Hand-over after the customer visit: robot vacuum and mop

The customer builds floor-care appliances for a large household-goods manufacturer, which sells them under its own label and reopens the contract every year. They need a household robot that vacuums and wet-mops unattended and goes back to their existing dock. Volume is 50,000 a year. Because the contract is reopened yearly, they don't want to depend on one source for any bought item that exists as a standard type.

**Room and mass**
- Drives through 400 mm gaps, turns round in a 450 mm wide dead end (soft bristles may touch), and passes under furniture 115 mm off the floor.
- 4.5 kg at most, empty.

**Cleaning**
- 10 kPa suction, rated at the fan. Rated power 72 W. At least 50 minutes per charge at that power.
- Holds 200 ml of dust and 40 ml of water; payload 0.3 kg together.
- Scrubs dried stains and leaves no dry stripe within the wiped width.
- No wet cloth on carpets with up to 5 mm pile.

**Driving**
- 0.25 m/s; crosses metal edge strips of 4 mm.
- Maps rooms in the dark. Notices stairs, obstacles, carpet, and furniture too low to pass.

**Owner**
- Changes brushes, cloths and filter without tools. Hair and wet dirt are the daily conditions.
- With the dust container out, a 6 mm rod must not reach the fan.

**The dock (fixed; seen from the robot's centreline and the floor)**
- Supplies 20 V, 1.2 A through two contacts 52 mm apart, 35 mm up, on a nose 60 mm wide.
- Dust mouth 27 x 18 mm, centred 70 mm to the right and 66 mm up, turned 24.5 degrees outward. It draws at 15 kPa.
- Water probe for an 8 mm check valve, 67 mm to the left and 70.5 mm up.
- The contacts reach 29 mm further into the robot than the middle of the dust mouth; the probe reaches 4 mm further.

**Design reasoning**

**A round body that can turn in a dead end**

The 450 mm dead end settles the plan shape. A square-fronted body 350 mm wide has corners 250 mm from the point it turns about, so it needs 500 mm. I take a round body, 350 mm across the bumper. Bristles aside, the point furthest out is then the edge of a mop pad: 122.9 mm from the turning point to the pad's centre plus 69.5 mm of radius gives 192.4 mm, a circle of 385 mm.

Mapping in the dark rules out a plain camera looking at the ceiling, although it would keep the robot at the 87 mm of its lid. A laser scanner works without light and brings the top to 104 mm. Its cap slides back 2 mm on to a switch, so furniture that would trap the robot is felt first.

**Who gets which part of the floor**

The mops need the rear, the roller needs the full width between the wheels, and the dust bin wants to be close behind the roller. A bin drawn out backward would have to pass the mop drives and the dock's nose, so it lifts out of the top. Inside it measures about 158 x 39 x 51.6 mm, or 320 ml. The filter takes 53 ml, and the thumb channels and finger wells about 20 ml, which leaves about 245 ml.

The 410 g battery lies across the front. Over the mops, 187 mm further back, it would move the centre of mass by 0.41 x 187 / 3.93 = 20 mm aft, and the only caster is in front.

**Drive wheels that leave room for the bin**

Full load is 3.93 + 0.3 = 4.23 kg, or 41 N. A motor in line with the axle is the simple layout. Motor with encoder is 34 mm long and a gear train 14 mm. Even with the tyre's outer face moved out to 146 mm from the centreline, that reaches in to 146 - 22 - 48 = 76 mm, and the bin's well ends at 85 mm. So the motor sits ahead of the tyre, and the gear case outboard of it doubles as the suspension arm.

Three stages of 46 to 12 teeth give 56:1. The motor's 4,500 rpm becomes 80 rpm, which on a 72 mm tyre is 0.30 m/s. Its 3.5 mN m becomes about 0.14 N m at 70 % efficiency, or 3.9 N of push per wheel. Rolling on carpet at a tenth of the weight takes about 4 N in all. The current limit allows 0.5 N m, or 14 N per wheel.

If one wheel carries all 41 N, its ball bearing sees 41 x 27.3 / 15.9 = 70 N, which is little for an 8 x 16 mm bearing. The acetal output shaft is bent most at the root of the stub that runs in the lid: 29 N x 8.4 mm on a diameter of 5.8 mm is about 13 MPa. At 0.5 N m the push of the teeth brings that to about 18 MPa. The 5.6 mm driving square also sees about 14 MPa of shear; its fatigue life has to be worked out. The arm swings 22 degrees, so the wheel can drop 26 mm. A spring keeps 7 N on the tyre when it is up.

**A roller that rides on the floor**

A roller fixed in the body would lift the front when it meets a 4 mm strip, because it gets there before the wheels do. I hang its housing on trunnions 54.5 mm behind the roller. It rides on its own soft fins, rises 5.2 mm and sinks 1.4 mm. The fins meet the strip first, slopes at both ends of the mouth then lift the housing over it, and a silicone bellows follows the movement to the bin.

The motor's 8,800 rpm through 7.3:1 gives 1,200 rpm. The roller comes out by hand once two finger latches free the plate below it, and felt washers guard its ends against hair.

**Scrubbing, and keeping the wet pads off carpet**

A dragged cloth moves at driving speed only. Two spinning pads of 139 mm reach 1.2 m/s at the rim at 160 rpm. Their centres are 137 mm apart, so they overlap by 2 mm and leave no stripe. They turn in opposite ways, so their edges run together where they meet.

Each pad is pressed down with 2.8 N plus about 1 N of wet weight. At a friction coefficient of 1 and a mean radius of 48 mm that takes 0.18 N m; the drive gives 0.19 N m. On a guessed friction, and without the seal's drag, that isn't shown to be enough: it has to be measured, and the spring softened if the drive falls short.

A separate lifting motor per pad would add two motors with their leads and drivers. Instead, the last gear carries two ramps. When the motor reverses, a one-way clutch holds the spindle, which climbs 7 mm in a third of a turn. The clutch is rated for 0.34 N m and the motor's limit is 0.32 N m.

**Air, dust and water paths**

The blower is bought complete, at 10 kPa and 45 W. A grille with 5.2 mm slots lies ahead of its inlet. The dock empties the bin through a port at its floor, shut by a silicone flap that the blower holds closed. The tank's overflow is 16.5 mm above its floor, which gives 47 x 58 x 16.5 mm = 45 ml. The dock refills it.

Blower, roller, wheels, side brush, scanner and camera draw 45 + 11 + 4 + 1.5 + 2 + 0.8 = 64.3 W, and the mops and pump would add 13 W. Pads up on carpet with full suction, or pads down with the blower turned back, stays within 72 W if the boards take under 7.7 W, which is to be measured.

**Making 50,000 a year**

At this volume injection moulding pays for nearly every rigid piece. It asks for even walls, draft, rounded roots and as few slides as possible.
- Top shell, lid, bumper and ducts are ABS, the face plate PC-ABS. The chassis is flame-retardant PC-ABS, as it houses the pack. The bottom cover shuts the pack in from below, where plain ABS would feed a fire, so it is moulded in the chassis' material, at a higher price.
- Gear cases are 30 % glass-filled nylon, to hold the centre distances.
- Motor pinions and last gears are acetal, the cluster gears between them nylon. Where one cluster drives the next, nylon runs on nylon; its wear is to be tested.
- Flaps and bellows are compression-moulded silicone; foam seals are die-cut.
- The roller's tube is sawn from extrusion, the charging contacts are stamped, and the caster's stem and the mop keys are headed.

Brushed 24 and 28 mm motors, 18650 cells, 688 bearings, needle rollers and thread-forming screws are all standard types.

**Wiring and order of assembly**

Nearly every lead plugs into a socket on the main board, which lies open on top until the shell goes on. Leads to the wheel arms and the roller's motor end in free bends, and those to the top shell have loops so that it can be raised.

Gear modules are built and greased aside. The chassis is then filled from above: fan duct and blower, mop drives, emptying duct, pump and tank, side brush drive, wheels, board, shell. Turned over, the robot takes the bumper, roller module, battery and bottom cover; the side brush snaps on below that. The battery is changed by pulling the brush off and undoing the cover's 11 screws and one plug.

**Check against the brief**

- Gaps, dead end, height: met, at 350, 385 and 104 mm.
- Mass: met, 3.93 kg.
- Suction: met at the fan, 10 kPa; leakage up to the mouth is to be tested.
- Power and running time: 72 W is met only while full suction and mopping are kept apart and the boards take under 7.7 W, which is to be measured. 14.4 V x 5.2 Ah / 72 W gives 62 minutes; to be tested on an aged pack.
- Water and payload: met, 45 ml and 0.3 kg.
- Dust: to be tested. The bin holds about 245 ml brimful, but only about 100 ml of that lies below its inlet. If dust blocks the inlet too soon, it must move up.
- Scrubbing: no dry stripe, met with new pads, by 2 mm of overlap; worn pads and dried stains are to be tested.
- Carpet: missed by the lift, and kept only by a rule in the control. The pads rise 7 mm on a hard floor. With the wheels sunk right through a 5 mm pile, that leaves 2 mm above it, and the rocking of the pads' edges takes 0.3 / 10.8 x 69.5 = 1.9 mm. When the wheels have left a carpet and the pads are still over it, its backing takes more than the 0.1 mm that remains. There is hardly room to lift them higher: raised, the discs are 3 mm under the chassis, and the clutch housings end 0.5 mm under the tank and the emptying duct. So the control has carpets vacuumed first, on dry pads, then keeps the robot off them until the pads have dried again; rooms reached only over carpet go unmopped, and the drying time is to be tested. The need stays open: the rule is still to be written, and the customer must say whether it will do; if not, tank, duct and chassis must make room for more lift.
- Speed: met, 0.30 m/s. Edge strips: the roller module runs 3.2 mm above the floor and has the travel to rise over them; its slopes lifting it in time, pushing the 25 mm caster wheel over, and the side brush's arms, which hang 2.6 mm above the floor and must bend, and the lowered pads climbing a strip, are to be tested.
- Sensing: scanner, six cliff sensors, carpet sensor, bumper and cap switches are there; to be tested in homes.
- Rod at the fan: met, 5.2 mm slots.
- Hair and wet dirt: felts guard the roller and lip seals the mop drives; the wheels' bearings must be ordered sealed, and all this is to be tested.
- Tool-free changes: met for roller, pads, filter and side brush. A screw through the brush would call for a screwdriver, so the screw stays on the gear, over a 1.5 mm spacer, and the brush snaps over its head. To pass the 5.5 mm head, the 4.8 mm hole in the brush's TPU floor stretches by 0.7 / 4.8 = 15 %, which TPU bears. How hard the brush pulls off, and whether it stays on when hair winds round it, are to be tested.
- Sources: met for motors, cells and bearings. Blower and scanner are complete modules, not standard types, and may tie the customer to one maker.
- Dock: contacts (52 mm apart, 35 mm up, 29 mm in), dust port (70 mm out, 66 mm up) and valve (67 mm out, 70.5 mm up, 4 mm in) lie where it needs them. Charging takes 17 W of its 24 W; emptying at 15 kPa is to be tested.

Trade-offs I accept:
- The nylon mop spindle has 0.3 mm of play so that it still slides when swollen. Over a 10.8 mm guide that lets a new pad's edge rock by about 2 mm.
- The mop clutch has only 6 % in hand. This one isn't settled: the current limit must be lowered in reverse, where climbing takes just 45 mN m.
- The roller's output gear clears its case by 0.4 mm, because the case must stay off the floor.
- There is no brake, and no emergency stop beyond the keys, any of which cuts the drives.

design.py (build123d, millimetres) builds the pieces and their assembly, and ends with product, the parts list, where each made piece names the folder of its shop programs. Its other words: bodies: what moves as one, the first standing still; joins: how the copies of a body hold; joints: a tree, each at 0 in the pose drawn; flexible: thin and springy; stops: copies that meet at the end of a range; couples: gears, screws, belts and cables; followers: pushed along until they touch; rolls: how it runs on the floor; springs: their two ends; cables: drawn only; order: each copy with the way it comes from, and how far; show: about six seconds of the product at work; along: threaded on before the wire is fixed; limbs: a latch, tab or flap that bends as part of its piece; yearly: how many are made in a year; spec: the ratings, loads, sizes and flows of such a product; drives: what moves each axis; tools: tool points with their payload. Part 1 of 5:

FILE: design.py
"""Robot vacuum and mop: two sprung drive wheels, caster, floating roller, side brush, two lifting spin mops, laser scanner."""

import math
from collections import namedtuple
from functools import cache

from build123d import *

# +x is the robot's left, -y is forward; the origin lies on the floor under the middle of the body.

# ---------------------------------------------------------------- body
DRAFT, ROUND_DRAFT = 0.6, 1.2
STEP_DRAFT, TALL_STEP_DRAFT = 5, 3  # on edges that a mould's parting climbs
ROOT_R = 1  # in the inside corners of walls and ribs
BUMPER_R, REAR_R, CORE_R = 175, 173, 164
NOTCH_Y = 7  # where the rear shell begins, behind the bumper's ends
BAY_Y, BAY_HALF, BAY_MOUTH = 131, 32, (52, 172)  # docking bay between the mop pads
BELLY_Z, RAMP_R, RAMP_RISE, COVER_T = 10, 134, 4.5, 2.2
DISH_R, DISH_FLAT_R = 46, 20  # hollow round the side brush
BEZEL_DEPTH, PRY_W, NIB_X, NIB_W = 0.6, 12, 86, 8  # two nibs stand in the gap behind the roller module
DECK_Z, FLOOR_Z = 19, 22  # underside and top of the chassis plate
TOP_Z, SHELL_T, ROOF_T = 84, 2.6, 3.2  # heights
ROOF_Z = TOP_Z - ROOF_T
FRONT_R, LEDGE_R, LEDGE_Z = 167, 155, 80.7  # the wall behind the bumper, and its ledge for the bumper's lip
BRIGHT_SCREWS = [(-45, -141.5), (45, -141.5), (-56, -103.5), (56, -103.5), (-91, -66), (112, -80)]
BLACK_SCREWS = [(-156, 4), (156, 4), (-127.5, 52.5), (127.5, 52.5), (0, 37.5)]
COVER_SCREWS = BRIGHT_SCREWS + BLACK_SCREWS
TOWERS = [(s * x, y) for x, y in ((30, -145), (82, -73), (113, 63), (94, 131)) for s in (1, -1)]  # shell screws
TOWER_Z = 68
LID_R, LID_Y, LID_T = 161.5, -1, 3.2  # lid behind LID_Y, face plate ahead of it
CROWN_Z = TOP_Z + LID_T
LID_MAGNETS = [(s * x, y) for x, y in ((41, 104), (150, 8)) for s in (1, -1)]
PLATE_PEGS, PEG_SLOT = [(-45, -100), (62, -100)], 1.2  # the first in a round hole, the second in a slot with that much play each way
LID_SPRUE = (20, 29)  # the sprue's boss stands over a finger well of the bin

# ---------------------------------------------------------------- screws
PILOT, CLEAR, BOSS_D = 2.3, 3.2, 6.4  # for 2.9 thread-forming screws
SMALL_PILOT, SMALL_CLEAR, SMALL_BOSS_D, SUNK_D = 1.75, 2.4, 4.8, 4.2  # for 2.2
EAR_T = 2
FOOT_Z = FLOOR_Z + 6  # top of the short bosses that modules are screwed to

# ---------------------------------------------------------------- bumper
BUMPER_T, BUMPER_TRAVEL, BUMPER_SWAY = 3, 4, 2.4  # back, and to each side
BUMPER_LIP_R, BUMPER_LIP_Z = LEDGE_R + BUMPER_TRAVEL + 0.5, (LEDGE_Z + 0.75, TOP_Z - 0.25)  # the lip slides between the ledge and the face plate
STRIP_Z, STRIP_T, STRIP_IN_R, RIM_Z = 16.85, 2, 163, 16.5  # the strip slides between the deck and the bottom cover's rim
STRIP_SCREW_R, STRIP_SCREW_ANGLES = 170, (9.3, 27.3, 45, 86)  # from straight ahead, each side
GUIDE_POSTS = [(s * x, y) for x, y in ((75, -135), (157, -11)) for s in (1, -1)]
WINDOW_Z, WINDOW_HALF, WINDOW_T = (44, 62), 165, 1.6
BUMP_SPRING_X, BUMP_SPRING_Z, BUMP_SPRING_Y = 18, 30, (-169.5, -155)
BUMP_SWITCH, BUMP_ANGLE = (44, -142, 35), 30  # each switch faces outward, so that a knock from its side trips it too
BUMP_RIB = (BUMP_SWITCH[0] - 4, BUMP_SWITCH[0] + 2.4, BUMP_SWITCH[2] + 1.6, BUMP_SWITCH[2] + 4.2)  # it presses the switch's lever (x, z)

# ---------------------------------------------------------------- gear trains
MODULE, SHIFT, BACKLASH = 0.6, 0.35, 0.1
PINION_N, WHEEL_N, MOP_FIRST_N, MOP_N, ROLLER_SECOND_N = 12, 46, 34, 64, 24
STAGE = MODULE * (PINION_N + WHEEL_N) / 2
TRAIN = (STAGE, 2 * STAGE, 3 * STAGE)  # second cluster, first cluster and motor, from the output
MOP_STAGE = MODULE * (PINION_N + MOP_N) / 2
MOP_TRAIN = (MOP_STAGE, MOP_STAGE + STAGE, MOP_STAGE + STAGE + MODULE * (PINION_N + MOP_FIRST_N) / 2)
ROLLER_STAGE = MODULE * (ROLLER_SECOND_N + WHEEL_N) / 2
ROLLER_TRAIN = (ROLLER_STAGE, ROLLER_STAGE + STAGE)
SMALL_W, BIG_W, PINION_W = 5, 3.5, 4.5  # face widths
CLUSTER_W = (0.3, 4.3)  # where the second and first cluster begin, above the case's floor
OUTPUT_W = (0.5, 4.8)
CLUSTER_GATE, OUTPUT_GATE, GATE_SINK = (3.4, 0), (1.9, 0), 0.4  # the gates lie off the faces that take the thrust
PINION_AT, ROLLER_PINION_AT = 8.7, 4.7
CASE_T, CASE_H, CASE_R = 2, 13.6, 17.2
CASE_SCREWS = [(x, s * 14.5) for x in (STAGE / 2, 2.5 * STAGE) for s in (1, -1)]
PIN_D, PIN_L, PIN_SINK, PIN_PLAY = 2, 15.8, 1.2, 0.2  # needle roller DIN 5402 2 x 15.8, which is never longer
JOURNAL_D, JOURNAL_W, SQUARE, SQUARE_W, STUB_D = 7.96, -8.4, 5.6, -15, 5.6
BEARING_D, BEARING_W, BEARING_AT = 16, 5, -5.2  # ball bearing 688
Motor = namedtuple("Motor", "d length boss_d boss_h screw_y screw_d pitch shaft_d shaft_l tags")
CAN_370 = Motor(24.4, 30.8, 6.4, 1.7, 8.5, 3, 0.5, 2, 11.3, 0)  # it has a socket on its tail, and no tags
CAN_SHORT = CAN_370._replace(length=19)
CAN_385 = Motor(27.7, 37.8, 10, 2, 8, 2.5, 0.45, 2.3, 12, 5)
MOTOR_TAPPED, SHAFT_FLAT, TAIL_SOCKET = 3.5, 0.5, (8, 5, 3.8)

# ---------------------------------------------------------------- wheels
AXLE_Y, TYRE_D, TYRE_X, TYRE_W, LUGS, LUG_H, RIM_D = 4, 72, 116, 22, 20, 2, 62
AXLE_Z = TYRE_D / 2
ARM_X, ARM_TILT, ARM_DROP = 130.1, 6, 22  # floor of the gear case; slope of the train; swing
PIVOT, PIVOT_X, PIVOT_L = (-61.5, FLOOR_Z), 99.5, 50  # (y, z); ISO 2338 3 x 50
MOTOR_SINK = 2  # the wheel motor's face, above the case's floor
PEG, PEG_D, FINGER, FINGER_D = (-66, 73), 4, (-68.5, 65), 4  # on the arm's horn (y, z)
CRADLE_X, CRADLE_Y, CRADLE_Z, CRADLE_T = (101, 148.2), (-69, 48), 62, 2
CRADLE_SCREWS = [(109, 52.5), (139, 52.5), (112, -73.5), (142.4, -73.5)]
SPRING_X, SPRING_POST_Y = 135, 30
WELL_TYRE, WELL_ARM = (103, 131.5, -38, 47.5), (127, 146.5, -43.5, 35.5)  # openings in the bottom cover

# ---------------------------------------------------------------- caster
CASTER_Y, CASTER_WELL_D, CASTER_TRAIL, CASTER_D, CASTER_W, CASTER_AXLE_L = -130.5, 51, 9.5, 25, 20.6, 30
AXLE_NECK, AXLE_NECK_Z = 2.85, (CASTER_D / 2 - 0.8, CASTER_D / 2 - 0.5)  # the 3 mm axle snaps through it
SOCKET_Z, STEM_D, STEM_Z = 38, 5, (30.5, 50.2)

# ---------------------------------------------------------------- roller
ROLLER_Y, ROLLER_Z, ROLLER_D, ROLLER_X = -20.5, 19.8, 39.6, (-74.8, 82.5)
TUBE_D, TUBE_T, FINS, FIN_TWIST = 24, 1.5, 8, 80
ROLLER_TILT, ROLLER_PULL, PLUG_GAP, PLUG_FLANGE = 7, 10.3, 0.6, 1.5  # it comes out cap end first, tilted on its coupling
COUPLING_HEX, COUPLING_W, COUPLING_END = 12, -13.2, SQUARE_W - 1.2  # a crowned hexagon
ROLLER_CASE_X, ROLLER_LEAN = -81.7, 55  # floor of its gear case; slope of the train
PLUG_X = ROLLER_CASE_X - JOURNAL_W + PLUG_GAP
TUBE_X = (PLUG_X + PLUG_FLANGE, ROLLER_X[1] - PLUG_FLANGE)
ROLLER_CASE_SCREWS = [(-43, 33), (-18, 45.5)]  # (y, z)
GEAR_ROOM_D = 29.8  # the case's bottom wall is hollowed to this round the output gear
ROLLER_LID_SCREWS = [(-45.5, 16), (20, 10.6), (-0.4, 27), (-42, 65.8)]
TRAY_X, TRAY_Y, TRAY_Z, HOOD_R = (-79.7, 97.3), (-48.7, 27.8), 12, 21.3
FLOAT_PIVOT, FLOAT_X, FLOAT_SWING, FLOAT_SAG = (34, 15), 23, 5.5, 1.5  # the roller rides on the floor; it can rise 5.2 and sink 1.4
GUARD_Z, GUARD_T, GUARD_Y, GUARD_FLAT, GUARD_MID = 3.5, 2, (-46, 25.2), (-25, 21), 3
MOUTH, MOUTH_Z = (-76.5, 83, -36.7, -4.5), 5.7
LATCH_XS, LATCH_HALF, LATCH_TRAVEL, LATCH_Z = (GUARD_MID - 42, GUARD_MID + 42), 39, 2.5, 5.7
REAR_LIP_Z, LATCH_SLOT_Z = 7.2, 10  # underside of the housing's rear lip, and floor of its slots for the latches
LATCH_LEAD, STRIKE_W = 35, 1.7  # bevel of each tongue and of the lip that it catches, from upright; its width on the lip
PEEP_XS = [GUARD_MID + s * x for x in (11, 76.5) for s in (1, -1)]
TOOTH_XS, TOOTH_Z = (GUARD_MID - 55, GUARD_MID + 55), (13, 14.7)
PORT_HALF, PORT_Z, DOME_Y, SPIGOT_L = 26, (45, 58), -9, 3.5  # air way from the roller to the bin
FOLD, FOLD_PITCH, FOLD_T, CUFF = 4, 4.6, 1.2, 1.4  # the bellows' folds; the wall is 0.6 on their flanks
NECK = FOLD + FOLD_T
CAP_X, CAP_D, ROLLER_PIN_L, ROLLER_PIN_SINK, FELT = (85, 94), 14, 18, 7.5, (14.6, 22, 1.5)

# ---------------------------------------------------------------- side brush
BRUSH, BRUSH_HUB_D, BRUSH_ARM_R, BRUSH_TIP_R, BRUSH_DROOP, BRUSH_ROOT_Z = (-113, -96.7), 24, 38, 80.5, 9, 10.6
BRUSH_TRAIN_ANGLE, BRUSH_TURN = -33.5, 8 * 360 / WHEEL_N
BRUSH_CASE_Z = FLOOR_Z + CASE_T
BRUSH_EARS = [(6, 21), (73, 0)]
BRUSH_SPACER, BRUSH_SNAP_D = (CLEAR, 4.5, 1.5), 4.8  # the brush's soft floor snaps over the head of a screw that stays on the gear

# ---------------------------------------------------------------- mops
MOP_X, MOP_Y, PAD_D, PAD_T, PAD_HOLE, DISC_D = 68.5, 106, 139, 5, 26, 132
LOOP_T, HOOK_RING, HOOK_T = 1, (94, 126), 0.6  # the pad's loop backing, and the hooks on the disc
HUB_Z, MOP_HEAD_H, MOP_WASHER_T = 2.5, 2.4, 0.8  # hub and screw stay clear of the floor when the pad is worn to half
MOP_WASHER_Z = HUB_Z + MOP_HEAD_H
MOP_CASE_Z, MOP_ANGLE, MOP_CASE_R, MOP_END_R = 30, -20, 22.4, 16
MOP_EARS = [(-26, 0), (30, 23), (30, -23)]
MOP_LID_SCREWS = [(15.5, 17.4), (15.5, -17.4), (48, 13.6), (48, -13.6)]
LIFT, LIFT_TURN, SAG_TURN = 7, 120, 20  # the pad rises by LIFT, and can follow the floor down for SAG_TURN of the ramp
RAMP_RS, LUG_D, LUG_W = (5.3, 8.2), 2.4, 6.72
SPINDLE_D, SPINDLE_Z, HEX, STUB_Z, SPRING_SEAT_Z = 9.96, 11.3, 6, (7, 19), 34.5
SPINDLE_PLAY = 0.3  # in the gear's bore, as moulded: the nylon spindle swells over the wet pad
MAGNET_Z = (STUB_Z[1], STUB_Z[1] + 3)
CLUTCH, CLUTCH_Z = (4, 8, 6), 48.5  # drawn cup roller clutch HF0406
KEY_SQUARE, KEY_Z, KEY_COLLAR = 3, (29.5, 42.1), (6.6, 1.2)
DAM_R, LIFT_SENSOR = 45, (43, 99)

# ---------------------------------------------------------------- air and water
WELL_X, WELL_Y, WELL_Z, WELL_T = 82.5, (10, 57), 60, 2.6
BIN_X, BIN_Y, BIN_Z, BIN_T = 81.3, (11.2, 54.5), (22, 76), 2.4
FILTER_X, FILTER_Z, FILTER_T, GASKET_T = 46, (24.5, 72), 10, 3.5
FOAM_LEFT, FILTER_SEAL_T, DUCT_SEAL_T = 0.7, 3, 2  # foam seals are squeezed by 30 %
LID_SEAL_T, FLAP_T = 2, 0.8
FLAP_HINGE, FLAP_PANEL_T, FLAP_PAD_T = 1.2, 2, 2  # the emptying flap: the thin strip that bends, the panel on its seat, and the pad in its port
BIN_LID_Z = BIN_Z[1] + FOAM_LEFT * LID_SEAL_T
LID_RIB_Z = BIN_LID_Z + BIN_T + 0.3
BIN_CATCH_Y, BIN_CATCH_Z, CHANNEL, TAB_W, TAB_T = sum(BIN_Y) / 2, 61, (5, 20), 14, 1.6  # the lid's thumb tabs lie in channels in the bin's ends
OUTLET = (-71.3, -51.3, 26, 57)  # the dock empties the bin here, at its floor
BLOWER_Y, BLOWER_D, BLOWER_Z, SPOUT = 96, 56, (41, 66), (8, 28, 48, 65)
DUCT_Y, DUCT_X, DUCT_Z, DUCT_FOOT_Z = 57, 47, (39, 73), FLOOR_Z + FOAM_LEFT * DUCT_SEAL_T
EYE_D, GRILLE_BARS, GRILLE_PITCH, GRILLE_BAR_W = 32, 4, 7, 1.8  # the grille keeps fingers from the impeller while the bin is out
DUCT_EARS, CLAMP_POSTS = [(45.5, 85), (-45.5, 85)], [(35, BLOWER_Y), (-35, BLOWER_Y)]
EMPTY_X, EMPTY_Z, EMPTY_T, EMPTY_EARS = (-78, -47.4), (55, 75), 2, [(-47, 136), (-82.5, 66)]  # the emptying duct rises behind the bin, and runs aft over the mop drive
SHAFT_Y, DOCK_ANGLE, DOCK_R, DOCK_HALF, DOCK_PORT = 79, 24.5, 168, 16.8, (-83, -56.4, 57, 75)  # it ends on a flat pad in the shell
TANK, TANK_Z, TANK_EARS, POST_Z = (50, 101, 62, 124), (55, 78), [(56, 131), (105.5, 71)], 55
PUMP, PUMP_D, PUMP_L, PUMP_EAR = (73, 140), 17, 26, (58.5, 143)
NOZZLES = [(44, 127), (-44, 127), (89.5, 140.5)]  # over the left and the right disc, and the tank's overflow
REFILL, REFILL_Y, VALVE_D, VALVE_L = (67, 70.5), 153, 8, 12
PUMP_PORTS = [(5, 0), (-2.5, 4.3), (-2.5, -4.3)]  # inlet, and an outlet for each pad
BARB_D, BARB_BORE = 2.6, 1.2  # for 2 x 3 silicone tube

# ---------------------------------------------------------------- electrics
BATTERY, BATTERY_Y, BATTERY_Z = (135, 38, 38), -81, 14.6
BATTERY_ROOF_Z = BATTERY_Z + BATTERY[2]
POWER_X, POWER_Y, POWER_H, POWER_EAR, POWER_HOLE_Y = 90, (-80, -90, -105), 5.4, (82.4, -100), -113.5  # the pack's plug, under the deck
POWER_HOLE = (81.5, 95.5, -122, -111)  # it passes the lead's JST VH plug, 11.8 x 8.5
ROLLER_PLUG_X, ROLLER_PLUG_Y, ROLLER_PLUG_EAR = (-3, -12, -25), -57.8, (-19, -52.2)  # the roller motor's plug, under the deck
BOARD_Z, BOARD_T = 61, 1.6
BOARD_OUTLINE = [(-72, -62), (-72, -106), (-52, -110), (-52, -136), (58, -136), (80, -120), (80, -105), (72, -101), (72, -62)]
BOARD_SCREWS = [(-46, -72), (46, -72), (-30, -117), (30, -117)]
SOCKET_PITCH, OTHER_PITCH = 2, {"speaker": 1.5, "scanner": 1.5, "side brush": 1.5, "blower": 2.5, "roller": 2.5, "battery": 3.96}  # JST PH; ZH, XH and VH
SOCKETS = {  # middle (x, y), the way that the pins count up, pins
    **{f"{side} rear": ((s * 60, -66), (s, 0), 9) for side, s in (("left", 1), ("right", -1))},
    **{f"{side} wheel": ((s * 67, -92), (0, -1), 11) for side, s in (("left", 1), ("right", -1))},
    **{f"{side} front": ((s * 43, -131), (s, 0), 5) for side, s in (("left", 1), ("right", -1))},
    "pump": ((59, -75), (1, 0), 2), "blower": ((-60, -74), (-1, 0), 6), "roller": ((-34, -66.5), (1, 0), 2), "scanner": ((44, -82), (1, 0), 5),
    "battery": ((66, -113), (0, 1), 3), "speaker": ((57, -102), (0, -1), 2), "side brush": ((-57, -101), (0, -1), 5),
    "camera": ((0, -131), (1, 0), 6), "carpet": ((-22, -131), (1, 0), 3), "buttons": ((0, -92.5), (1, 0), 7), "receiver": ((-44, -66), (-1, 0), 4)}
BUTTON_Y, BUTTON_XS, BUTTON_BOARD_Z, BUTTON_BOARD, BUTTON_SCREW_X = -116, (-18, 0, 18), 71.8, (34, -11, 18), 29.5
SCANNER_Y, SCANNER_D, SCANNER_Z, HEAD_D, CAP_TOP_Z = -45, 70, (68.5, 79), 58, 104
SCANNER_EAR_R, SCANNER_EAR_Z = 39, 74
CAP_R, CAP_FOOT_R, CAP_FOOT_Z, CAP_TRAVEL, STILT_R, STILT_T = 33.5, 39.5, (TOP_Z + 0.1, TOP_Z + 1.7), 2, 36.6, 2.4  # the cap slides back on to a switch
TONGUE, CAP_SPRING_X, CAP_SPRING_Y, CAP_SPRING_Z = (20, -98.5), 9, -89.5, TOP_Z - 1.7
CAP_SWITCH, TURRET_SOCKET_X = (22, -87.5), 24
RECEIVER_Y, RECEIVER_Z, RECEIVER_EYE_X, RECEIVER_EARS = (120.3, 127.3), (68, 75), 5, [(15.5, 122), (-15.5, 122)]  # it looks aft, for the dock
CLIFFS = [(47, -152, 17.2, -1, 13.8), (156.4, -40, 75.6, 1, 14), (149, 65.5, 114, -1, 18.6)]  # x, y, angle from ahead, end with the ear, lens height
CLIFF_L, CLIFF_W, CLIFF_H, CLIFF_EAR, CLIFF_EAR_Z = 32, 9.5, 17, 19.5, 12
CARPET, CARPET_D = (-36.3, -130.5), 14
FRONT_SENSOR_Y, FRONT_SENSOR_Z, FRONT_SENSOR_EARS = (-158, -147), 46, [(15, -143), (-15, -143)]
WALL_SENSOR, WALL_SENSOR_Z = (-129, -80.5), 46
SPEAKER, SPEAKER_D, SPEAKER_H = (87, -103), 28, 5
CONTACT_X, CONTACT_Y, CONTACT_W, CONTACT_T, CONTACT_H, CONTACT_TAIL = 26, 123.2, 10, 0.5, 12, 2.6
BLADE_W, BLADE_H, BLADE_Y = 2.8, 8, -4.4  # tab for a 2.8 x 0.5 push-on receptacle
SWITCH_PITCH, SWITCH_T, SWITCH_HINGE, SWITCH_PRESSED = 6.5, 5.8, (-5.4, 5.3), 6.15  # subminiature microswitch 13 x 6


# ================================================================ sketches and features
def polar(r, degrees, centre=(0, 0)):
    return centre[0] + r * math.cos(math.radians(degrees)), centre[1] + r * math.sin(math.radians(degrees))


def both(points):
    """The points and their twins on the other side of the robot."""
    return [(s * x, y) for s in (1, -1) for x, y in points]


def circles(d, *centres):
    with BuildSketch() as s:
        with Locations(*(centres or [(0, 0)])):
            Circle(d / 2)
    return s.sketch


def rect(x0, x1, y0, y1, r=0):
    with BuildSketch() as s:
        with Locations(((x0 + x1) / 2, (y0 + y1) / 2)):
            RectangleRounded(abs(x1 - x0), abs(y1 - y0), r) if r else Rectangle(abs(x1 - x0), abs(y1 - y0))
    return s.sketch


def outline(*corners):
    """A polygon; a third number at a corner rounds it."""
    points = [c[:2] for c in corners]
    if sum(a[0] * b[1] - a[1] * b[0] for a, b in zip(points, points[1:] + points[:1])) < 0:
        points.reverse()
    with BuildSketch() as s:
        Polygon(*points, align=None)
        for x, y, r in (c for c in corners if len(c) == 3):
            fillet(s.vertices().sort_by_distance((x, y, 0))[0], r)
    return s.sketch


def link(a, ra, b, rb=None):
    """Two circles and their common tangents."""
    rb = rb or ra
    way = math.degrees(math.atan2(b[1] - a[1], b[0] - a[0]))
    spread = math.degrees(math.acos((ra - rb) / math.dist(a, b)))
    with BuildSketch() as s:
        with BuildLine():
            ThreePointArc(polar(ra, way + spread, a), polar(ra, way + 180, a), polar(ra, way - spread, a))
            Line(polar(ra, way - spread, a), polar(rb, way - spread, b))
            ThreePointArc(polar(rb, way - spread, b), polar(rb, way, b), polar(rb, way + spread, b))
            Line(polar(rb, way + spread, b), polar(ra, way + spread, a))
        make_face()
    return s.sketch


def arc_band(r, start, end):
    """A wall along an arc, with round ends."""
    with BuildSketch() as s:
        SlotArc(Edge.make_three_point_arc(*[polar(r, a) for a in (start, (start + end) / 2, end)]), SHELL_T)
    return s.sketch


def hexagon(across_flats):
    return outline(*[polar(across_flats / math.sqrt(3), 60 * k) for k in range(6)])


def square(side, r=0):
    return rect(-side / 2, side / 2, -side / 2, side / 2, r)


def grown(sketch, by, kind=Kind.INTERSECTION):
    with BuildSketch() as s:
        add(sketch)
        offset(amount=by, kind=kind)
    return s.sketch


def teeth(n, pinion):
    """Involute teeth of 20 degrees. Pinions are shifted out and have a tooth on the x axis; wheels are shifted in and have a gap there."""
    shift, pressure = SHIFT if pinion else -SHIFT, math.radians(20)
    pitch = MODULE * n / 2
    base, tip, root = pitch * math.cos(pressure), pitch + MODULE * (1 + shift), pitch - MODULE * (1.25 - shift)
    involute = lambda a: math.tan(a) - a
    thick = MODULE * (math.pi / 2 + 2 * shift * math.tan(pressure)) - BACKLASH / 2
    half = lambda r: math.degrees(thick / (2 * pitch) + involute(pressure) - involute(math.acos(min(base / r, 1))))
    start = base if pinion and base > root else root
    edges = []
    for k in range(n):
        mid = (k + (0 if pinion else 0.5)) * 360 / n
        rise, fall = ([polar(r, mid + side * half(r)) for r in (root, start, (start + tip) / 2, tip)] for side in (-1, 1))
        edges += [Edge.make_line(*rise[:2])] if start > root else []
        edges += [Edge.make_three_point_arc(*rise[1:]), Edge.make_line(rise[3], fall[3]), Edge.make_three_point_arc(*fall[:0:-1])]
        edges += [Edge.make_line(fall[1], fall[0])] if start > root else []
        edges.append(Edge.make_line(fall[0], polar(root, mid + 360 / n - half(root))))
    return Sketch([Face(Wire(edges))])


ALONG_X = Plane.YZ  # sketches in (y, z), heights in x
ALONG_Y = Plane.XZ  # sketches in (x, z), heights in -y


def boss(sketch, z0, z1, taper=DRAFT, mode=Mode.ADD, on=Plane.XY, r=0):
    """Extrudes a sketch from z0 to z1; it narrows on the way by the draft. r rounds the edges at z1."""
    way = math.copysign(1, z1 - z0)
    solids = []
    for face in sketch.faces():
        with BuildPart() as feature:
            extrude(Pos(0, 0, z0) * face, abs(z1 - z0), dir=(0, 0, way))
            if taper:
                draft([f for f in feature.faces() if abs(f.normal_at().Z) < 0.5], Plane((0, 0, z0), z_dir=(0, 0, way)), taper)
            if r:
                fillet(feature.faces().sort_by(Axis.Z)[-1 if way > 0 else 0].edges(), r)
        solids.append(on.location * feature.part.solid())
    return add(solids, mode=mode)


def pocket(sketch, z0, z1, taper=DRAFT, on=Plane.XY, r=0):
    """Cuts from the mouth at z0 to the floor at z1, whose corners r rounds."""
    boss(sketch, z0, z1, taper, Mode.SUBTRACT, on, r)


def roots(part, z):
    """The edges along which walls rise from the floor at z."""
    floor = part.faces().filter_by(Plane.XY).filter_by_position(Axis.Z, z - 0.01, z + 0.01).edges()
    walls = {edge for face in part.faces() if face.center(CenterOf.BOUNDING_BOX).Z > z + 0.01 for edge in face.edges()}
    return [edge for edge in floor if edge in walls]


def plate(sketch, z0, z1, mode=Mode.ADD, on=Plane.XY):
    return boss(sketch, z0, z1, 0, mode, on)


def pierce(sketch, z0, z1, on=Plane.XY):
    boss(sketch, z0, z1, 0, Mode.SUBTRACT, on)


def turned(*profile, at=(0, 0), mode=Mode.ADD):
    """Revolves (radius, z) corners about an upright axis."""
    with BuildPart() as feature:
        revolve(Plane.XZ * outline(*profile), Axis.Z)
    return add(Pos(*at) * feature.part, mode=mode)


def pilots(centres, z0, z1, pilot=PILOT, depth=None, mode=Mode.SUBTRACT):
    """The pilot holes, with their lead-ins, of screw bosses that run from z0 to z1."""
    way = math.copysign(1, z1 - z0)
    floor = z1 - way * (depth or abs(z1 - z0) + 1.5)
    with Locations(*centres):
        turned((0, floor), (pilot / 2 - abs(z1 - floor) * math.tan(math.radians(DRAFT)), floor), (pilot / 2, z1 - way * 0.4), (pilot / 2 + 0.4, z1), (0, z1), mode=mode)


def posts(centres, z0, z1, d=BOSS_D, pilot=PILOT, depth=None):
    """Screw bosses from z0 to z1."""
    boss(circles(d, *centres), z0, z1)
    pilots(centres, z0, z1, pilot, depth)


def seat(d, mouth, floor, tight=0.08):
    """A bore that grips a bush, seal or bearing of diameter d: it narrows by the draft to a straight land at its floor.
    The next piece shuts each of them in, so the grip need only keep it from turning."""
    r, land = (d - tight) / 2, floor + math.copysign(min(2.8, abs(mouth - floor) / 1.2), mouth - floor)
    turned((0, floor), (r, floor), (r, land), (r + max(0.05, 0.025 * abs(mouth - land)), mouth), (0, mouth), mode=Mode.SUBTRACT)


def lead_ins(d, centres, mouth, way, size=0.3):
    """Chamfers round holes of diameter d, which go on from the mouth upward (way 1) or downward."""
    with Locations(*centres):
        turned((0, mouth), (d / 2 + size, mouth), (d / 2 - 0.2, mouth + way * (size + 0.2)), (0, mouth + way * (size + 0.2)), mode=Mode.SUBTRACT)


def countersinks(centres, face, far):
    """Holes for the countersunk 2.2 screws, from the face that takes the head."""
    way = math.copysign(1, far - face)
    with Locations(*centres):
        turned((0, face), (SUNK_D / 2, face), (SMALL_CLEAR / 2, face + way * (SUNK_D - SMALL_CLEAR) / 2), (SMALL_CLEAR / 2, far), (0, far), mode=Mode.SUBTRACT)


def ears(pairs, z0, r=3.6, hole=CLEAR):
    """Flat lugs, each from its root on the piece to its screw."""
    for root, screw in pairs:
        plate(link(root, r, screw), z0, z0 + EAR_T)
    pierce(circles(hole, *[screw for _, screw in pairs]), z0, z0 + EAR_T)


def mirrored(part, plane):
    with BuildPart() as twin:
        add(part)
        mirror(about=plane, mode=Mode.REPLACE)
    return twin.part


# ================================================================ where the modules lie
SIDES = {"left": 1, "right": -1}
UPSIDE_DOWN = Rot(180, 0, 0)


def arm_place(s):
    """A wheel's gear case: origin on the axle, x toward the motor, z outboard."""
    return Plane((s * ARM_X, AXLE_Y, AXLE_Z), (0, *polar(1, 180 - ARM_TILT)), (s, 0, 0)).location


def on_arm(y, z):
    return tuple((arm_place(-1).inverse() * Pos(-ARM_X, y, z)).position)[:2]


def dropped(y, z):
    """Where a point of the arm lies when the wheel hangs."""
    return polar(math.dist((y, z), PIVOT), math.degrees(math.atan2(z - PIVOT[1], y - PIVOT[0])) - ARM_DROP, PIVOT)


def mop_place(s):
    return Location((s * MOP_X, MOP_Y, MOP_CASE_Z), (0, 0, 90 + s * (MOP_ANGLE - 90)))


def cliff_place(s, x, y, angle, end, z):
    return Location((s * x, y, z), (0, 0, s * angle + (0 if s * end > 0 else 180)))


def switch_place(x, y, z, s, angle=0):
    """A microswitch lying flat, its lever forward or turned outward by angle, the lever's tip toward -x (s = 1) or +x."""
    return Location((x, y, z), (0, 0, s * angle)) * (Rot(0, 0, 180) if s > 0 else Pos(0, 0, SWITCH_T) * UPSIDE_DOWN)


def plan(place, points):
    return [tuple((place * Pos(*p)).position)[:2] for p in points]


BRUSH_PLACE = Location((*BRUSH, BRUSH_CASE_Z), (0, 0, BRUSH_TRAIN_ANGLE))
ROLLER_CASE_PLACE = Plane((ROLLER_CASE_X, ROLLER_Y, ROLLER_Z), (0, -1, 0), (-1, 0, 0)).location
ROLLER_TRAIN_PLACE = ROLLER_CASE_PLACE * Rot(0, 0, ROLLER_LEAN)
CLIFF_PLACES = [cliff_place(s, *c) for c in CLIFFS for s in (1, -1)]
BUMP_SEATS = [Location((s * BUMP_SWITCH[0], BUMP_SWITCH[1], 0), (0, 0, s * BUMP_ANGLE)) for s in (1, -1)]  # in plan: x along the switch, -y toward its lever
STRIP_SCREWS = both([polar(STRIP_SCREW_R, a - 90) for a in STRIP_SCREW_ANGLES])
DROP_STOP_Y = dropped(*FINGER)[0] + FINGER_D / 2
DROP_SWITCH = (141.5, DROP_STOP_Y + SWITCH_PRESSED, CRADLE_Z)
SCANNER_EARS = [polar(SCANNER_EAR_R, 45 + 90 * k, (0, SCANNER_Y)) for k in range(4)]
CAP_FINGER = (CAP_SWITCH[0] - 7, CAP_SWITCH[0] - 3, CAP_SWITCH[1] - SWITCH_PRESSED - CAP_TRAVEL - 2, CAP_SWITCH[1] - SWITCH_PRESSED - CAP_TRAVEL)
CAP_LUG_Y = CAP_SPRING_Y - 2.4


def belly(x, y):
    """Height of the bottom cover's outer face."""
    ramp = (math.hypot(x, y) - RAMP_R) / (CORE_R - RAMP_R)
    dish = (DISH_R - math.dist((x, y), BRUSH)) / (DISH_R - DISH_FLAT_R)
    return BELLY_Z + RAMP_RISE * max(0, ramp, dish)


def screw_seat(x, y):
    return round(belly(x, y) + 2.6, 1)


def rear_sector(inset=0):
    """What lies behind the two slanted notches in the rim."""
    y = NOTCH_Y - 5 + inset * math.sqrt(2)
    return outline((CORE_R - 5.5, y), (190, y + 31.5), (190, 190), (-190, 190), (-190, y + 31.5), (5.5 - CORE_R, y))


def front_plan(inset=0):
    """The body behind the bumper; it is round about the bumper's centre when that is pushed home."""
    return circles(2 * (FRONT_R - inset), (0, BUMPER_TRAVEL)) & rect(inset - CORE_R, CORE_R - inset, -200, 20)


def bay(extra=0):
    (x, y), half = BAY_MOUTH, BAY_HALF + extra * 0.6
    return outline((half, BAY_Y - extra, 3 + extra), (x + extra * 1.1, y), (x + extra * 1.1, 200), (-x - extra * 1.1, 200), (-x - extra * 1.1, y), (-half, BAY_Y - extra, 3 + extra))


def bellows_notch(extra=0):
    return rect(GUARD_MID - PORT_HALF - NECK - 0.3 - extra, GUARD_MID + PORT_HALF + NECK + 0.3 + extra, 0, 14)


def cliff_openings(places, gap, longer=0):
    return Sketch() + [Location((*plan(p, [(0, 0)])[0], 0), p.orientation) * rect(-CLIFF_L / 2 - gap - longer, CLIFF_L / 2 + gap + longer, -CLIFF_W / 2 - gap, CLIFF_W / 2 + gap, 2.5 + gap) for p in places]


# ================================================================ chassis and covers
BAY_IN = (BATTERY[0] / 2 + 0.8, BATTERY[1] / 2 + 0.6)  # half the length and width of the battery's bay
BRIDGE = [(40, -60), (64, -60), (80, 8.7), (40, 8.7)]
BRIDGE_X, BRIDGE_ARCH = (38, 82), [(-57, DECK_Z), (-56.1, 30), (-36, 50, 15), (-6, 50, 15), (4.6, 36), (6, DECK_Z)]


def chassis_walls():
    """The deck with its battery bay, bin well, rims and ribs, all rounded at their roots."""
    bx, by = BAY_IN
    with BuildPart() as p:
        turned((0, DECK_Z), (REAR_R - 1.5, DECK_Z), (REAR_R, DECK_Z + 1.5), (REAR_R, FLOOR_Z), (0, FLOOR_Z))
        plate(front_plan() + circles(2 * CASE_R, BRUSH) + rear_sector() - bay(), DECK_Z, FLOOR_Z, Mode.INTERSECT)
        boss(rect(-bx - 2.6, bx + 2.6, BATTERY_Y - by - 2.6, BATTERY_Y + by + 2.6, 6), FLOOR_Z, BATTERY_ROOF_Z + 3)
        inside = rect(-WELL_X, WELL_X, *WELL_Y, 4)
        boss(grown(inside, WELL_T) - inside, FLOOR_Z, WELL_Z)
        # rims that locate the top shell, and stiffening ribs
        ribs = [rect(bx + 2, 134, -88.4, -86), rect(36, 116, -109.6, -107.2), rect(34, 95, -128.4, -126), rect(76, 78.4, -139, -87), rect(99, 101.4, -123.5, -87)]
        boss(Sketch() + ribs, FLOOR_Z, 40)
        for s in (1, -1):
            boss(Sketch() + [arc_band(REAR_R - ROOT_R - 1.5 * SHELL_T, 90 - s * a0, 90 - s * a1) for a0, a1 in ((20, 31.5), (40, 59.5), (76.5, 82.5))], FLOOR_Z, 50)
            ribs = [rect(s * (WELL_X + 2), s * 99.5, y, y + 2.4) for y in (17, 32, 47)] + [rect(s * 97.5, s * 99.9, 17, 49.4)]
            boss(Sketch() + ribs, FLOOR_Z, 38)
            boss(Sketch() + [rect(s * 150, s * 152.4, -18, 43), rect(s * 151, s * 165.5, 28, 30.4)], FLOOR_Z, 46)
            ribs = [rect(s * x, s * (x + 2.4), y0, y1) for x, y0, y1 in ((84, 63, 138), (98, 76, 120), (122, 58, 106.4), (134, 58, 90))]
            boss(Sketch() + ribs + rect(s * 85, s * 123, 104, 106.4), FLOOR_Z, MOP_CASE_Z - CASE_T - 0.5)
        fillet(roots(p.part, FLOOR_Z), ROOT_R - 0.1)
    return p.part


def chassis_posts():
    """Its screw bosses: centres, root, end, diameter, pilot hole and its depth."""
    mop_ears = plan(mop_place(1), MOP_EARS) + plan(mop_place(-1), MOP_EARS)
    small = SMALL_BOSS_D, SMALL_PILOT
    return [(both(CRADLE_SCREWS) + mop_ears + plan(BRUSH_PLACE, BRUSH_EARS) + DUCT_EARS + [PUMP_EAR], FLOOR_Z, FOOT_Z, BOSS_D, PILOT, None),
            (TANK_EARS + EMPTY_EARS, FLOOR_Z, POST_Z, 5.8, PILOT, 26),
            (BOARD_SCREWS[:2], BATTERY_ROOF_Z + 3, BOARD_Z, BOSS_D, PILOT, 7.2),
            (BOARD_SCREWS[2:], FLOOR_Z, BOARD_Z, 6, PILOT, 26),
            (FRONT_SENSOR_EARS, SOCKET_Z + 2.6, FRONT_SENSOR_Z, *small, 6),
            ([WALL_SENSOR], FLOOR_Z, WALL_SENSOR_Z, *small, 18),
            (both([(CONTACT_X, CONTACT_Y)]), FLOOR_Z, FOOT_Z, *small, None),
            *[(plan(place, [(CLIFF_EAR, 0)]), FLOOR_Z, place.position.Z + CLIFF_EAR_Z, *small, 5.5) for place in CLIFF_PLACES],
            *[([at], DECK_Z, screw_seat(*at) + 1.6, 6, PILOT, 7) for at in COVER_SCREWS]]


def pivot_seats():
    """Where the wheel arms' pivot pins lie."""
    with BuildPart() as p:
        for s in (1, -1):
            plate(circles(3.2, PIVOT), s * (PIVOT_X - 0.2), s * (PIVOT_X + PIVOT_L + 0.2), on=ALONG_X)
    return p.part


def make_chassis():
    (bx, by), well, back = BAY_IN, CASTER_WELL_D / 2, BUMP_SPRING_Y[1]
    bearings = [rect(s * (FLOAT_X + 1.5), s * (FLOAT_X + 5.5), FLOAT_PIVOT[0] - 4.2, FLOAT_PIVOT[0] + 4.2) for s in (1, -1)]
    with BuildPart() as frame:
        # an arched bridge from the battery bay to the bin well, and a keel under each side, carry the deck past the roller's opening
        boss(Sketch() + [rect(s * 99.2, s * 101.8, -82, 32) for s in (1, -1)], DECK_Z, BELLY_Z)
        plate(outline((-80, DECK_Z), (-52, BELLY_Z + 2.8), (10, BELLY_Z + 2.8), (30, DECK_Z)), -105, 105, Mode.INTERSECT, ALONG_X)
        boss(outline(*BRIDGE), FLOOR_Z, BATTERY_ROOF_Z + 3)
        # caster socket, and hollow towers that the shell screws go up through
        turned((0, FLOOR_Z), (well + 2.6, FLOOR_Z), (well + 2.3, SOCKET_Z + 2.6, 3), (5, SOCKET_Z + 2.6), (4.8, STEM_Z[1] - 0.2), (0, STEM_Z[1] - 0.2), at=(0, CASTER_Y))
        with Locations(*TOWERS):
            turned((0, FLOOR_Z), (5.6, FLOOR_Z), (5.1, TOWER_Z), (0, TOWER_Z))
        # seats for the sockets under the deck, the carpet sensor and the pump; water outlets, each with a drip nose
        boss(circles(SMALL_BOSS_D, POWER_EAR, ROLLER_PLUG_EAR), FLOOR_Z, FLOOR_Z + 4)
        boss(circles(CARPET_D + 4, CARPET), FLOOR_Z, FLOOR_Z + 3.5)
        turned((PUMP_D / 2 + 0.1, FLOOR_Z), (PUMP_D / 2 + 2, FLOOR_Z), (PUMP_D / 2 + 1.9, FLOOR_Z + 5), (PUMP_D / 2 + 0.3, FLOOR_Z + 5), at=PUMP)
        boss(circles(BARB_D + 0.4, *NOZZLES), FLOOR_Z, FLOOR_Z + 6)
        boss(circles(BARB_D + 0.6, *NOZZLES), DECK_Z, DECK_Z - 0.5)
        # bumper switches, spring seats and guide posts; upper halves of the roller housing's bearings
        for place in BUMP_SEATS:
            boss(place * rect(-5, 5, -1.5, 1.5), FLOOR_Z, BUMP_SWITCH[2])
            plate(place * circles(1.9, *both([(SWITCH_PITCH / 2, 0)])), BUMP_SWITCH[2], BUMP_SWITCH[2] + SWITCH_T - 0.5)
        boss(Sketch() + [rect(s * (BUMP_SPRING_X - 5), s * (BUMP_SPRING_X + 5), back - 3, back + 2.4) for s in (1, -1)], FLOOR_Z, BUMP_SPRING_Z + 4)
        plate(circles(4, *GUIDE_POSTS), DECK_Z, STRIP_Z - 0.3)
        boss(Sketch() + bearings, DECK_Z, FLOAT_PIVOT[1])
    with BuildPart() as bosses:
        for centres, z0, z1, d, _, _ in chassis_posts():
            boss(circles(d, *centres), z0, z1)
        for at in COVER_SCREWS:
            if screw_seat(*at) + 10 > FLOOR_Z + 0.6:
                boss(circles(5.6, at), FLOOR_Z, screw_seat(*at) + 9.8)
    with BuildPart() as rooms:
        # battery bay, bridge and caster socket, open below; notches in the bin well for the bellows and the two ducts
        boss(rect(-bx, bx, BATTERY_Y - by, BATTERY_Y + by, 3.5), DECK_Z, BATTERY_ROOF_Z, r=2 * ROOT_R)
        boss(outline((42.4, -58.4), (61.9, -58.4), (77.1, 7), (42.4, 7)), DECK_Z, BATTERY_ROOF_Z + 0.4, r=ROOT_R)
        plate(outline(*BRIDGE_ARCH), *BRIDGE_X, on=ALONG_X)
        turned((0, DECK_Z), (well, DECK_Z), (well - 0.3, SOCKET_Z, 1), (STEM_D / 2 + 0.1, SOCKET_Z), (STEM_D / 2 + 0.1, STEM_Z[1]), (0, STEM_Z[1]), at=(0, CASTER_Y))
        boss(bellows_notch(), WELL_Z, PORT_Z[0] - NECK - 0.1)
        boss(rect(EMPTY_X[0] - 0.9, DUCT_X + 1, 50, 64), WELL_Z, FLOOR_Z)
        # openings for the roller, the wheels, the mop drives, the side brush, the sensors and the battery's lead
        roller = outline((-98.5, -60.5), (-77, -60.5), (-77, -57), (98.5, -57), (98.5, 6), (-98.5, 6)) - link((ROLLER_PLUG_EAR[0], -57.5), 3.6, ROLLER_PLUG_EAR, 2.6)
        wheels = [outline(*[(s * x, y) for x, y in ((103, -66), (142, -66), (142, -57), (146.2, -57), (146.2, 38), (130, 38), (130, 42), (103, 42))]) for s in (1, -1)]
        cliffs = cliff_openings(CLIFF_PLACES, 0.3) + cliff_openings([Pos(*(c.position * 0.03)) * c for c in CLIFF_PLACES[:4]], 0.3)
        plate(roller + wheels + cliffs + circles(22.6, *both([(MOP_X, MOP_Y)])) + circles(16.6, BRUSH) + circles(5.1, *both([LIFT_SENSOR])) + rect(*POWER_HOLE, 1.5), DECK_Z, FLOOR_Z)
        add(pivot_seats())
        turned((0, DECK_Z), (CARPET_D / 2 - 0.2, DECK_Z), (CARPET_D / 2 - 0.2, FLOOR_Z + 2), (CARPET_D / 2 - 2, FLOOR_Z + 2), (CARPET_D / 2 - 2, FLOOR_Z + 4), (0, FLOOR_Z + 4), at=CARPET)  # it squeezes the rubber sleeve
        # pockets for the bumper's springs, cored from below, and the bores of the roller housing's bearings
        for s in (1, -1):
            boss(rect(s * (BUMP_SPRING_X - 3.3), s * (BUMP_SPRING_X + 3.3), back - 6, back + 0.04), BUMP_SPRING_Z + 4, BUMP_SPRING_Z - 3.1)
            boss(rect(s * (BUMP_SPRING_X - 3), s * (BUMP_SPRING_X + 3), back - 1.5, back + 0.8), DECK_Z, BUMP_SPRING_Z - 5.4)
            plate(circles(4.2, FLOAT_PIVOT), s * FLOAT_X, s * (FLOAT_X + 7), on=ALONG_X)
    with BuildPart() as holes:
        for centres, z0, z1, _, pilot, depth in chassis_posts():
            pilots(centres, z0, z1, pilot, depth, Mode.ADD)
        with Locations(*TOWERS):
            turned((0, DECK_Z), (3.6, DECK_Z), (3.1, TOWER_Z - EAR_T), (CLEAR / 2, TOWER_Z - EAR_T), (CLEAR / 2, TOWER_Z), (0, TOWER_Z))
        boss(circles(SMALL_PILOT, POWER_EAR, ROLLER_PLUG_EAR), DECK_Z, DECK_Z + 5.5)
        boss(circles(2.6, *TANK_EARS, *EMPTY_EARS), DECK_Z, POST_Z - 28)
        boss(circles(2.6, *BOARD_SCREWS[2:]), DECK_Z, BOARD_Z - 28)
        plate(circles(BARB_BORE, *NOZZLES), DECK_Z - 2, FLOOR_Z + 6)
    with BuildPart() as p:
        add(chassis_walls())
        add(frame.part)
        add(rooms.part, mode=Mode.SUBTRACT)
        add(bosses.part)
        add(holes.part, mode=Mode.SUBTRACT)
    return p.part


def belly_solid(lift):
    """All that lies above the bottom cover's outer face (lift 0) or its inner face."""
    slope = RAMP_RISE / (CORE_R - RAMP_R)
    with BuildPart() as p:
        turned((0, BELLY_Z + lift), (RAMP_R, BELLY_Z + lift), (RAMP_R + 40, BELLY_Z + lift + 40 * slope), (RAMP_R + 40, DECK_Z + 2), (0, DECK_Z + 2))
        top = BELLY_Z + RAMP_RISE + lift
        turned((0, 0), (DISH_R + 13, 0), (DISH_R + 13, BELLY_Z + lift - RAMP_RISE / 2), (DISH_FLAT_R, top), (0, top), at=BRUSH, mode=Mode.SUBTRACT)
    return p.part


def cover_shape():
    """The bottom cover ends in a wall that skirts the two pads."""
    edge = [(180, NOTCH_Y), (CORE_R - 0.5, NOTCH_Y), (159, 12), (150.5, 47), (145, 59), (MOP_X, 59), (MOP_X, 43.5)]
    return outline((180, -180), *edge, *[(-x, y) for x, y in edge[::-1]], (-180, -180)) - circles(PAD_D + 3.6, *both([(MOP_X, MOP_Y)]))

def make_bottom_cover():
    shape, pads = cover_shape(), both([(MOP_X, MOP_Y)])
    with BuildPart() as room:
        add(belly_solid(COVER_T))
        boss(grown(shape, -2), DECK_Z + 2, BELLY_Z, mode=Mode.INTERSECT)
    with BuildPart() as p:
        add(belly_solid(0))
        boss(shape, DECK_Z, BELLY_Z - 1, mode=Mode.INTERSECT)
        add(room.part, mode=Mode.SUBTRACT)
        pierce(rect(-180, 180, -180, NOTCH_Y + 3), RIM_Z, DECK_Z)
        plate(circles(2 * CORE_R) + circles(34, BRUSH), 0, DECK_Z, Mode.INTERSECT)
        # collar round the caster, lower halves of the roller housing's bearings, screw cups
        boss(circles(CASTER_WELL_D + 4, (0, CASTER_Y)), DECK_Z - 4.6, DECK_Z)
        with BuildPart(mode=Mode.PRIVATE) as collar:
            boss(circles(CASTER_WELL_D + 4.1, (0, CASTER_Y)), BELLY_Z, DECK_Z - 4.6)
            add(belly_solid(COVER_T / 2), mode=Mode.INTERSECT)
        add(collar.part)
        pocket(circles(CASTER_WELL_D + 0.2, (0, CASTER_Y)), BELLY_Z, DECK_Z)
        for s in (1, -1):
            boss(rect(s * (FLOAT_X + 1.5), s * (FLOAT_X + 5.5), FLOAT_PIVOT[0] - 4.2, FLOAT_PIVOT[0] + 4.2), BELLY_Z + COVER_T, FLOAT_PIVOT[1])
            pierce(circles(4.2, FLOAT_PIVOT), s * FLOAT_X, s * (FLOAT_X + 7), ALONG_X)
        for x, y in COVER_SCREWS:
            head = screw_seat(x, y)
            boss(circles(9, (x, y)), head - 1.5, head + 1.6)
            turned((0, BELLY_Z - 1), (3.3, BELLY_Z - 1), (3.1, head), (CLEAR / 2, head), (CLEAR / 2, DECK_Z), (0, DECK_Z), at=(x, y), mode=Mode.SUBTRACT)
        # openings
        for s in (1, -1):
            wells = [rect(s * x0, s * x1, y0, y1, 1) for x0, x1, y0, y1 in (WELL_TYRE, WELL_ARM)]
            pierce(wells[0] + wells[1] - circles(PAD_D + 8.4, *pads), 0, DECK_Z)
        nibs = [rect(s * (NIB_X - NIB_W / 2), s * (NIB_X + NIB_W / 2), TRAY_Y[1] + 0.4, TRAY_Y[1] + 2) for s in (1, -1)]
        pierce(rect(-98.3, 98.3, TRAY_Y[0] - 0.8, TRAY_Y[1] + 0.8, 1) - nibs, 0, DECK_Z)
        pierce(circles(CARPET_D + 1.4, CARPET) + circles(BRUSH_HUB_D + 2.6, BRUSH), 0, DECK_Z)
        pierce(cliff_openings(CLIFF_PLACES[:4], 0.7) + cliff_openings([Pos(*(c.position * 0.03)) * c for c in CLIFF_PLACES[:4]], 0.7), 0, DECK_Z)
        # sunk bezels round the cliff sensors, the pry notch in the front edge, and chamfers round the caster and the carpet sensor
        with BuildPart(mode=Mode.PRIVATE) as sunk:
            plate(cliff_openings(CLIFF_PLACES[:4], 1.5, 1.5) + rect(-PRY_W / 2, PRY_W / 2, -CORE_R - 1, 1.2 - CORE_R), 0, RIM_Z)
            add(belly_solid(BEZEL_DEPTH), mode=Mode.SUBTRACT)
        add(sunk.part, mode=Mode.SUBTRACT)
        lead_ins(CASTER_WELL_D + 0.2, [(0, CASTER_Y)], BELLY_Z, 1, 1.2)
        lead_ins(CARPET_D + 1.4, [CARPET], BELLY_Z, 1, 1.2)
    return p.part


@cache
def shell_solid(inset):
    """The top shell's outside (inset 0), or the room in it."""
    top, foot = (ROOF_Z, FLOOR_Z - 1) if inset else (TOP_Z, FLOOR_Z)
    with BuildPart() as p:
        turned((0, foot), (REAR_R - inset, foot), (REAR_R - 1.1 - inset, top, 8 - inset), (0, top))
        boss(rear_sector(inset), foot, top + 1, mode=Mode.INTERSECT)
        boss(front_plan(inset), foot, LEDGE_Z - inset, r=1.5)
        turned((0, LEDGE_Z - inset), (LEDGE_R - 0.6 * inset, LEDGE_Z - inset), (LEDGE_R - 0.1 - 1.6 * inset, top), (0, top))
        pocket(bay(inset), foot, top + 1, -DRAFT)
    return p.part


def notch(x0, x1, top):
    """An opening in the foot of the shell's wall, as a sketch in (x, z)."""
    lean = (top - DECK_Z) * math.tan(math.radians(STEP_DRAFT))
    return outline((x0 - lean, DECK_Z), (x1 + lean, DECK_Z), (x1, top), (x0, top))


def wall_notches(reach=30):
    """The front wall stands on the deck, and closely over what lies at the deck's edge: four cliff sensors, a foot of each wheel cradle, and the side brush's gear case."""
    def facing(x, y, angle):
        return Plane(Location((x, y, 0), (0, 0, angle)) * ALONG_Y.location)

    with BuildPart() as p:
        for s in (1, -1):
            for x, y, angle, end, z in CLIFFS[:2]:
                body, socket = notch(-CLIFF_L / 2 - 0.3, CLIFF_L / 2 + 0.3, z + CLIFF_H - 2.6), notch(-4.4, 4.4, z + CLIFF_H + 0.4)
                ear = notch(s * end * CLIFF_EAR - 3.6, s * end * CLIFF_EAR + 3.6, z + CLIFF_EAR_Z + EAR_T + 2.2)
                plate(body + socket + ear, -8, reach, on=facing(s * x, y, s * angle))
            x, y = CRADLE_SCREWS[-1]
            plate(notch(-4, 4, FOOT_Z + EAR_T + 2.9), -2, reach, on=facing(s * x, y, s * math.degrees(math.atan2(x, BUMPER_TRAVEL - y))))
        plate(notch(1.5 - CASE_R, TRAIN[2] + 6, BRUSH_CASE_Z + CASE_H + CASE_T + 0.4), 2, reach, on=facing(*BRUSH, BRUSH_TRAIN_ANGLE))
    return p.part


def well_notches():
    """In the upper part of the bin well: for the two ducts, and for the bellows."""
    with BuildPart() as p:
        boss(rect(EMPTY_X[0] - 2, DUCT_X + 2.2, 48, 66), WELL_Z, DUCT_Z[1] + 0.8, STEP_DRAFT)
        boss(rect(EMPTY_X[0] - 2, EMPTY_X[1] + 2, 48, 66), WELL_Z, EMPTY_Z[1] + EMPTY_T + 0.5, STEP_DRAFT)
        boss(bellows_notch(0.3), WELL_Z, PORT_Z[1] + NECK + 0.1, STEP_DRAFT)
    return p.part


def front_ports():
    """For the camera, and for the bumper's springs and ribs, as a sketch in (x, z)."""
    x0, x1, z0, z1 = BUMP_RIB
    ribs = [rect(s * (x0 - BUMPER_SWAY - 0.3), s * (x1 + BUMPER_SWAY + 0.3), z0 - 0.8, z1 + 0.8, 1) for s in (1, -1)]
    return rect(-19, 19, FRONT_SENSOR_Z + 2, FRONT_SENSOR_Z + 12, 3) + ribs + circles(9, *both([(BUMP_SPRING_X, BUMP_SPRING_Z)]))


def side_port():
    """For the wall sensor, as a sketch in (y, z)."""
    return rect(WALL_SENSOR[1] - 11.5, WALL_SENSOR[1] - 0.5, WALL_SENSOR_Z + 4, WALL_SENSOR_Z + 10, 2)


def shell_ports():
    """What the side core cuts through the rear wall, as a sketch in (x, z)."""
    vents = [Pos(0, SPOUT[2] + 0.6 + 4.3 * k) * rect(s * (SPOUT[0] + 1), s * (SPOUT[1] - 1), 0, 2.9, 1) for s in (1, -1) for k in range(4)]
    contacts = [rect(s * (CONTACT_X - 4), s * (CONTACT_X + 4), FOOT_Z + 3, FOOT_Z + CONTACT_H - 1, 1) for s in (1, -1)]
    return Sketch() + vents + contacts + rect(*DOCK_PORT, 1) + circles(VALVE_D + 1, REFILL) + circles(4.5, *both([(RECEIVER_EYE_X, sum(RECEIVER_Z) / 2)]))


def dock_pad():
    """A flat on the inside of the rear wall, for the emptying duct's gasket; its lower end slides over the foam."""
    with BuildPart() as p:
        plate(outline((DOCK_R - 0.15, ROOF_Z), (DOCK_R + 0.15, EMPTY_Z[0] - 1.5), (REAR_R - 1, EMPTY_Z[0] - 10), (REAR_R - 1, ROOF_Z)), -DOCK_HALF - 6, DOCK_HALF + 6, on=ALONG_X.rotated((0, 0, DOCK_ANGLE)))
        boss(Rot(0, 0, DOCK_ANGLE) * rect(-DOCK_HALF - 1.5, DOCK_HALF + 1.5, 150, 180), ROOF_Z, FLOOR_Z, mode=Mode.INTERSECT)
        add(shell_solid(SHELL_T / 2), mode=Mode.INTERSECT)
    return p.part


def speaker_grille():
    return circles(1.8, SPEAKER, *[polar(r, 360 * k / n, SPEAKER) for r, n in ((4.5, 6), (9, 12)) for k in range(n)])


def key_holes():
    return circles(12.4, *[(x, BUTTON_Y) for x in BUTTON_XS])


def well_opening():
    return rect(-WELL_X - 0.4, WELL_X + 0.4, WELL_Y[0] - 0.4, WELL_Y[1] + 0.4, 4.4)


def roof_openings():
    """For the scanner, its cap's finger, the keys, the speaker and the face plate's pegs."""
    (x0, x1, y0, y1), (x, y) = CAP_FINGER, PLATE_PEGS[1]
    pegs = circles(4.2, PLATE_PEGS[0]) + link((x - PEG_SLOT, y), 2.1, (x + PEG_SLOT, y))
    return circles(HEAD_D + 2.4, (0, SCANNER_Y)) + rect(x0 - 0.4, x1 + 0.4, y0 - 1.5, y1 + CAP_TRAVEL + 0.4) + key_holes() + circles(SPEAKER_D - 5, SPEAKER) + pegs
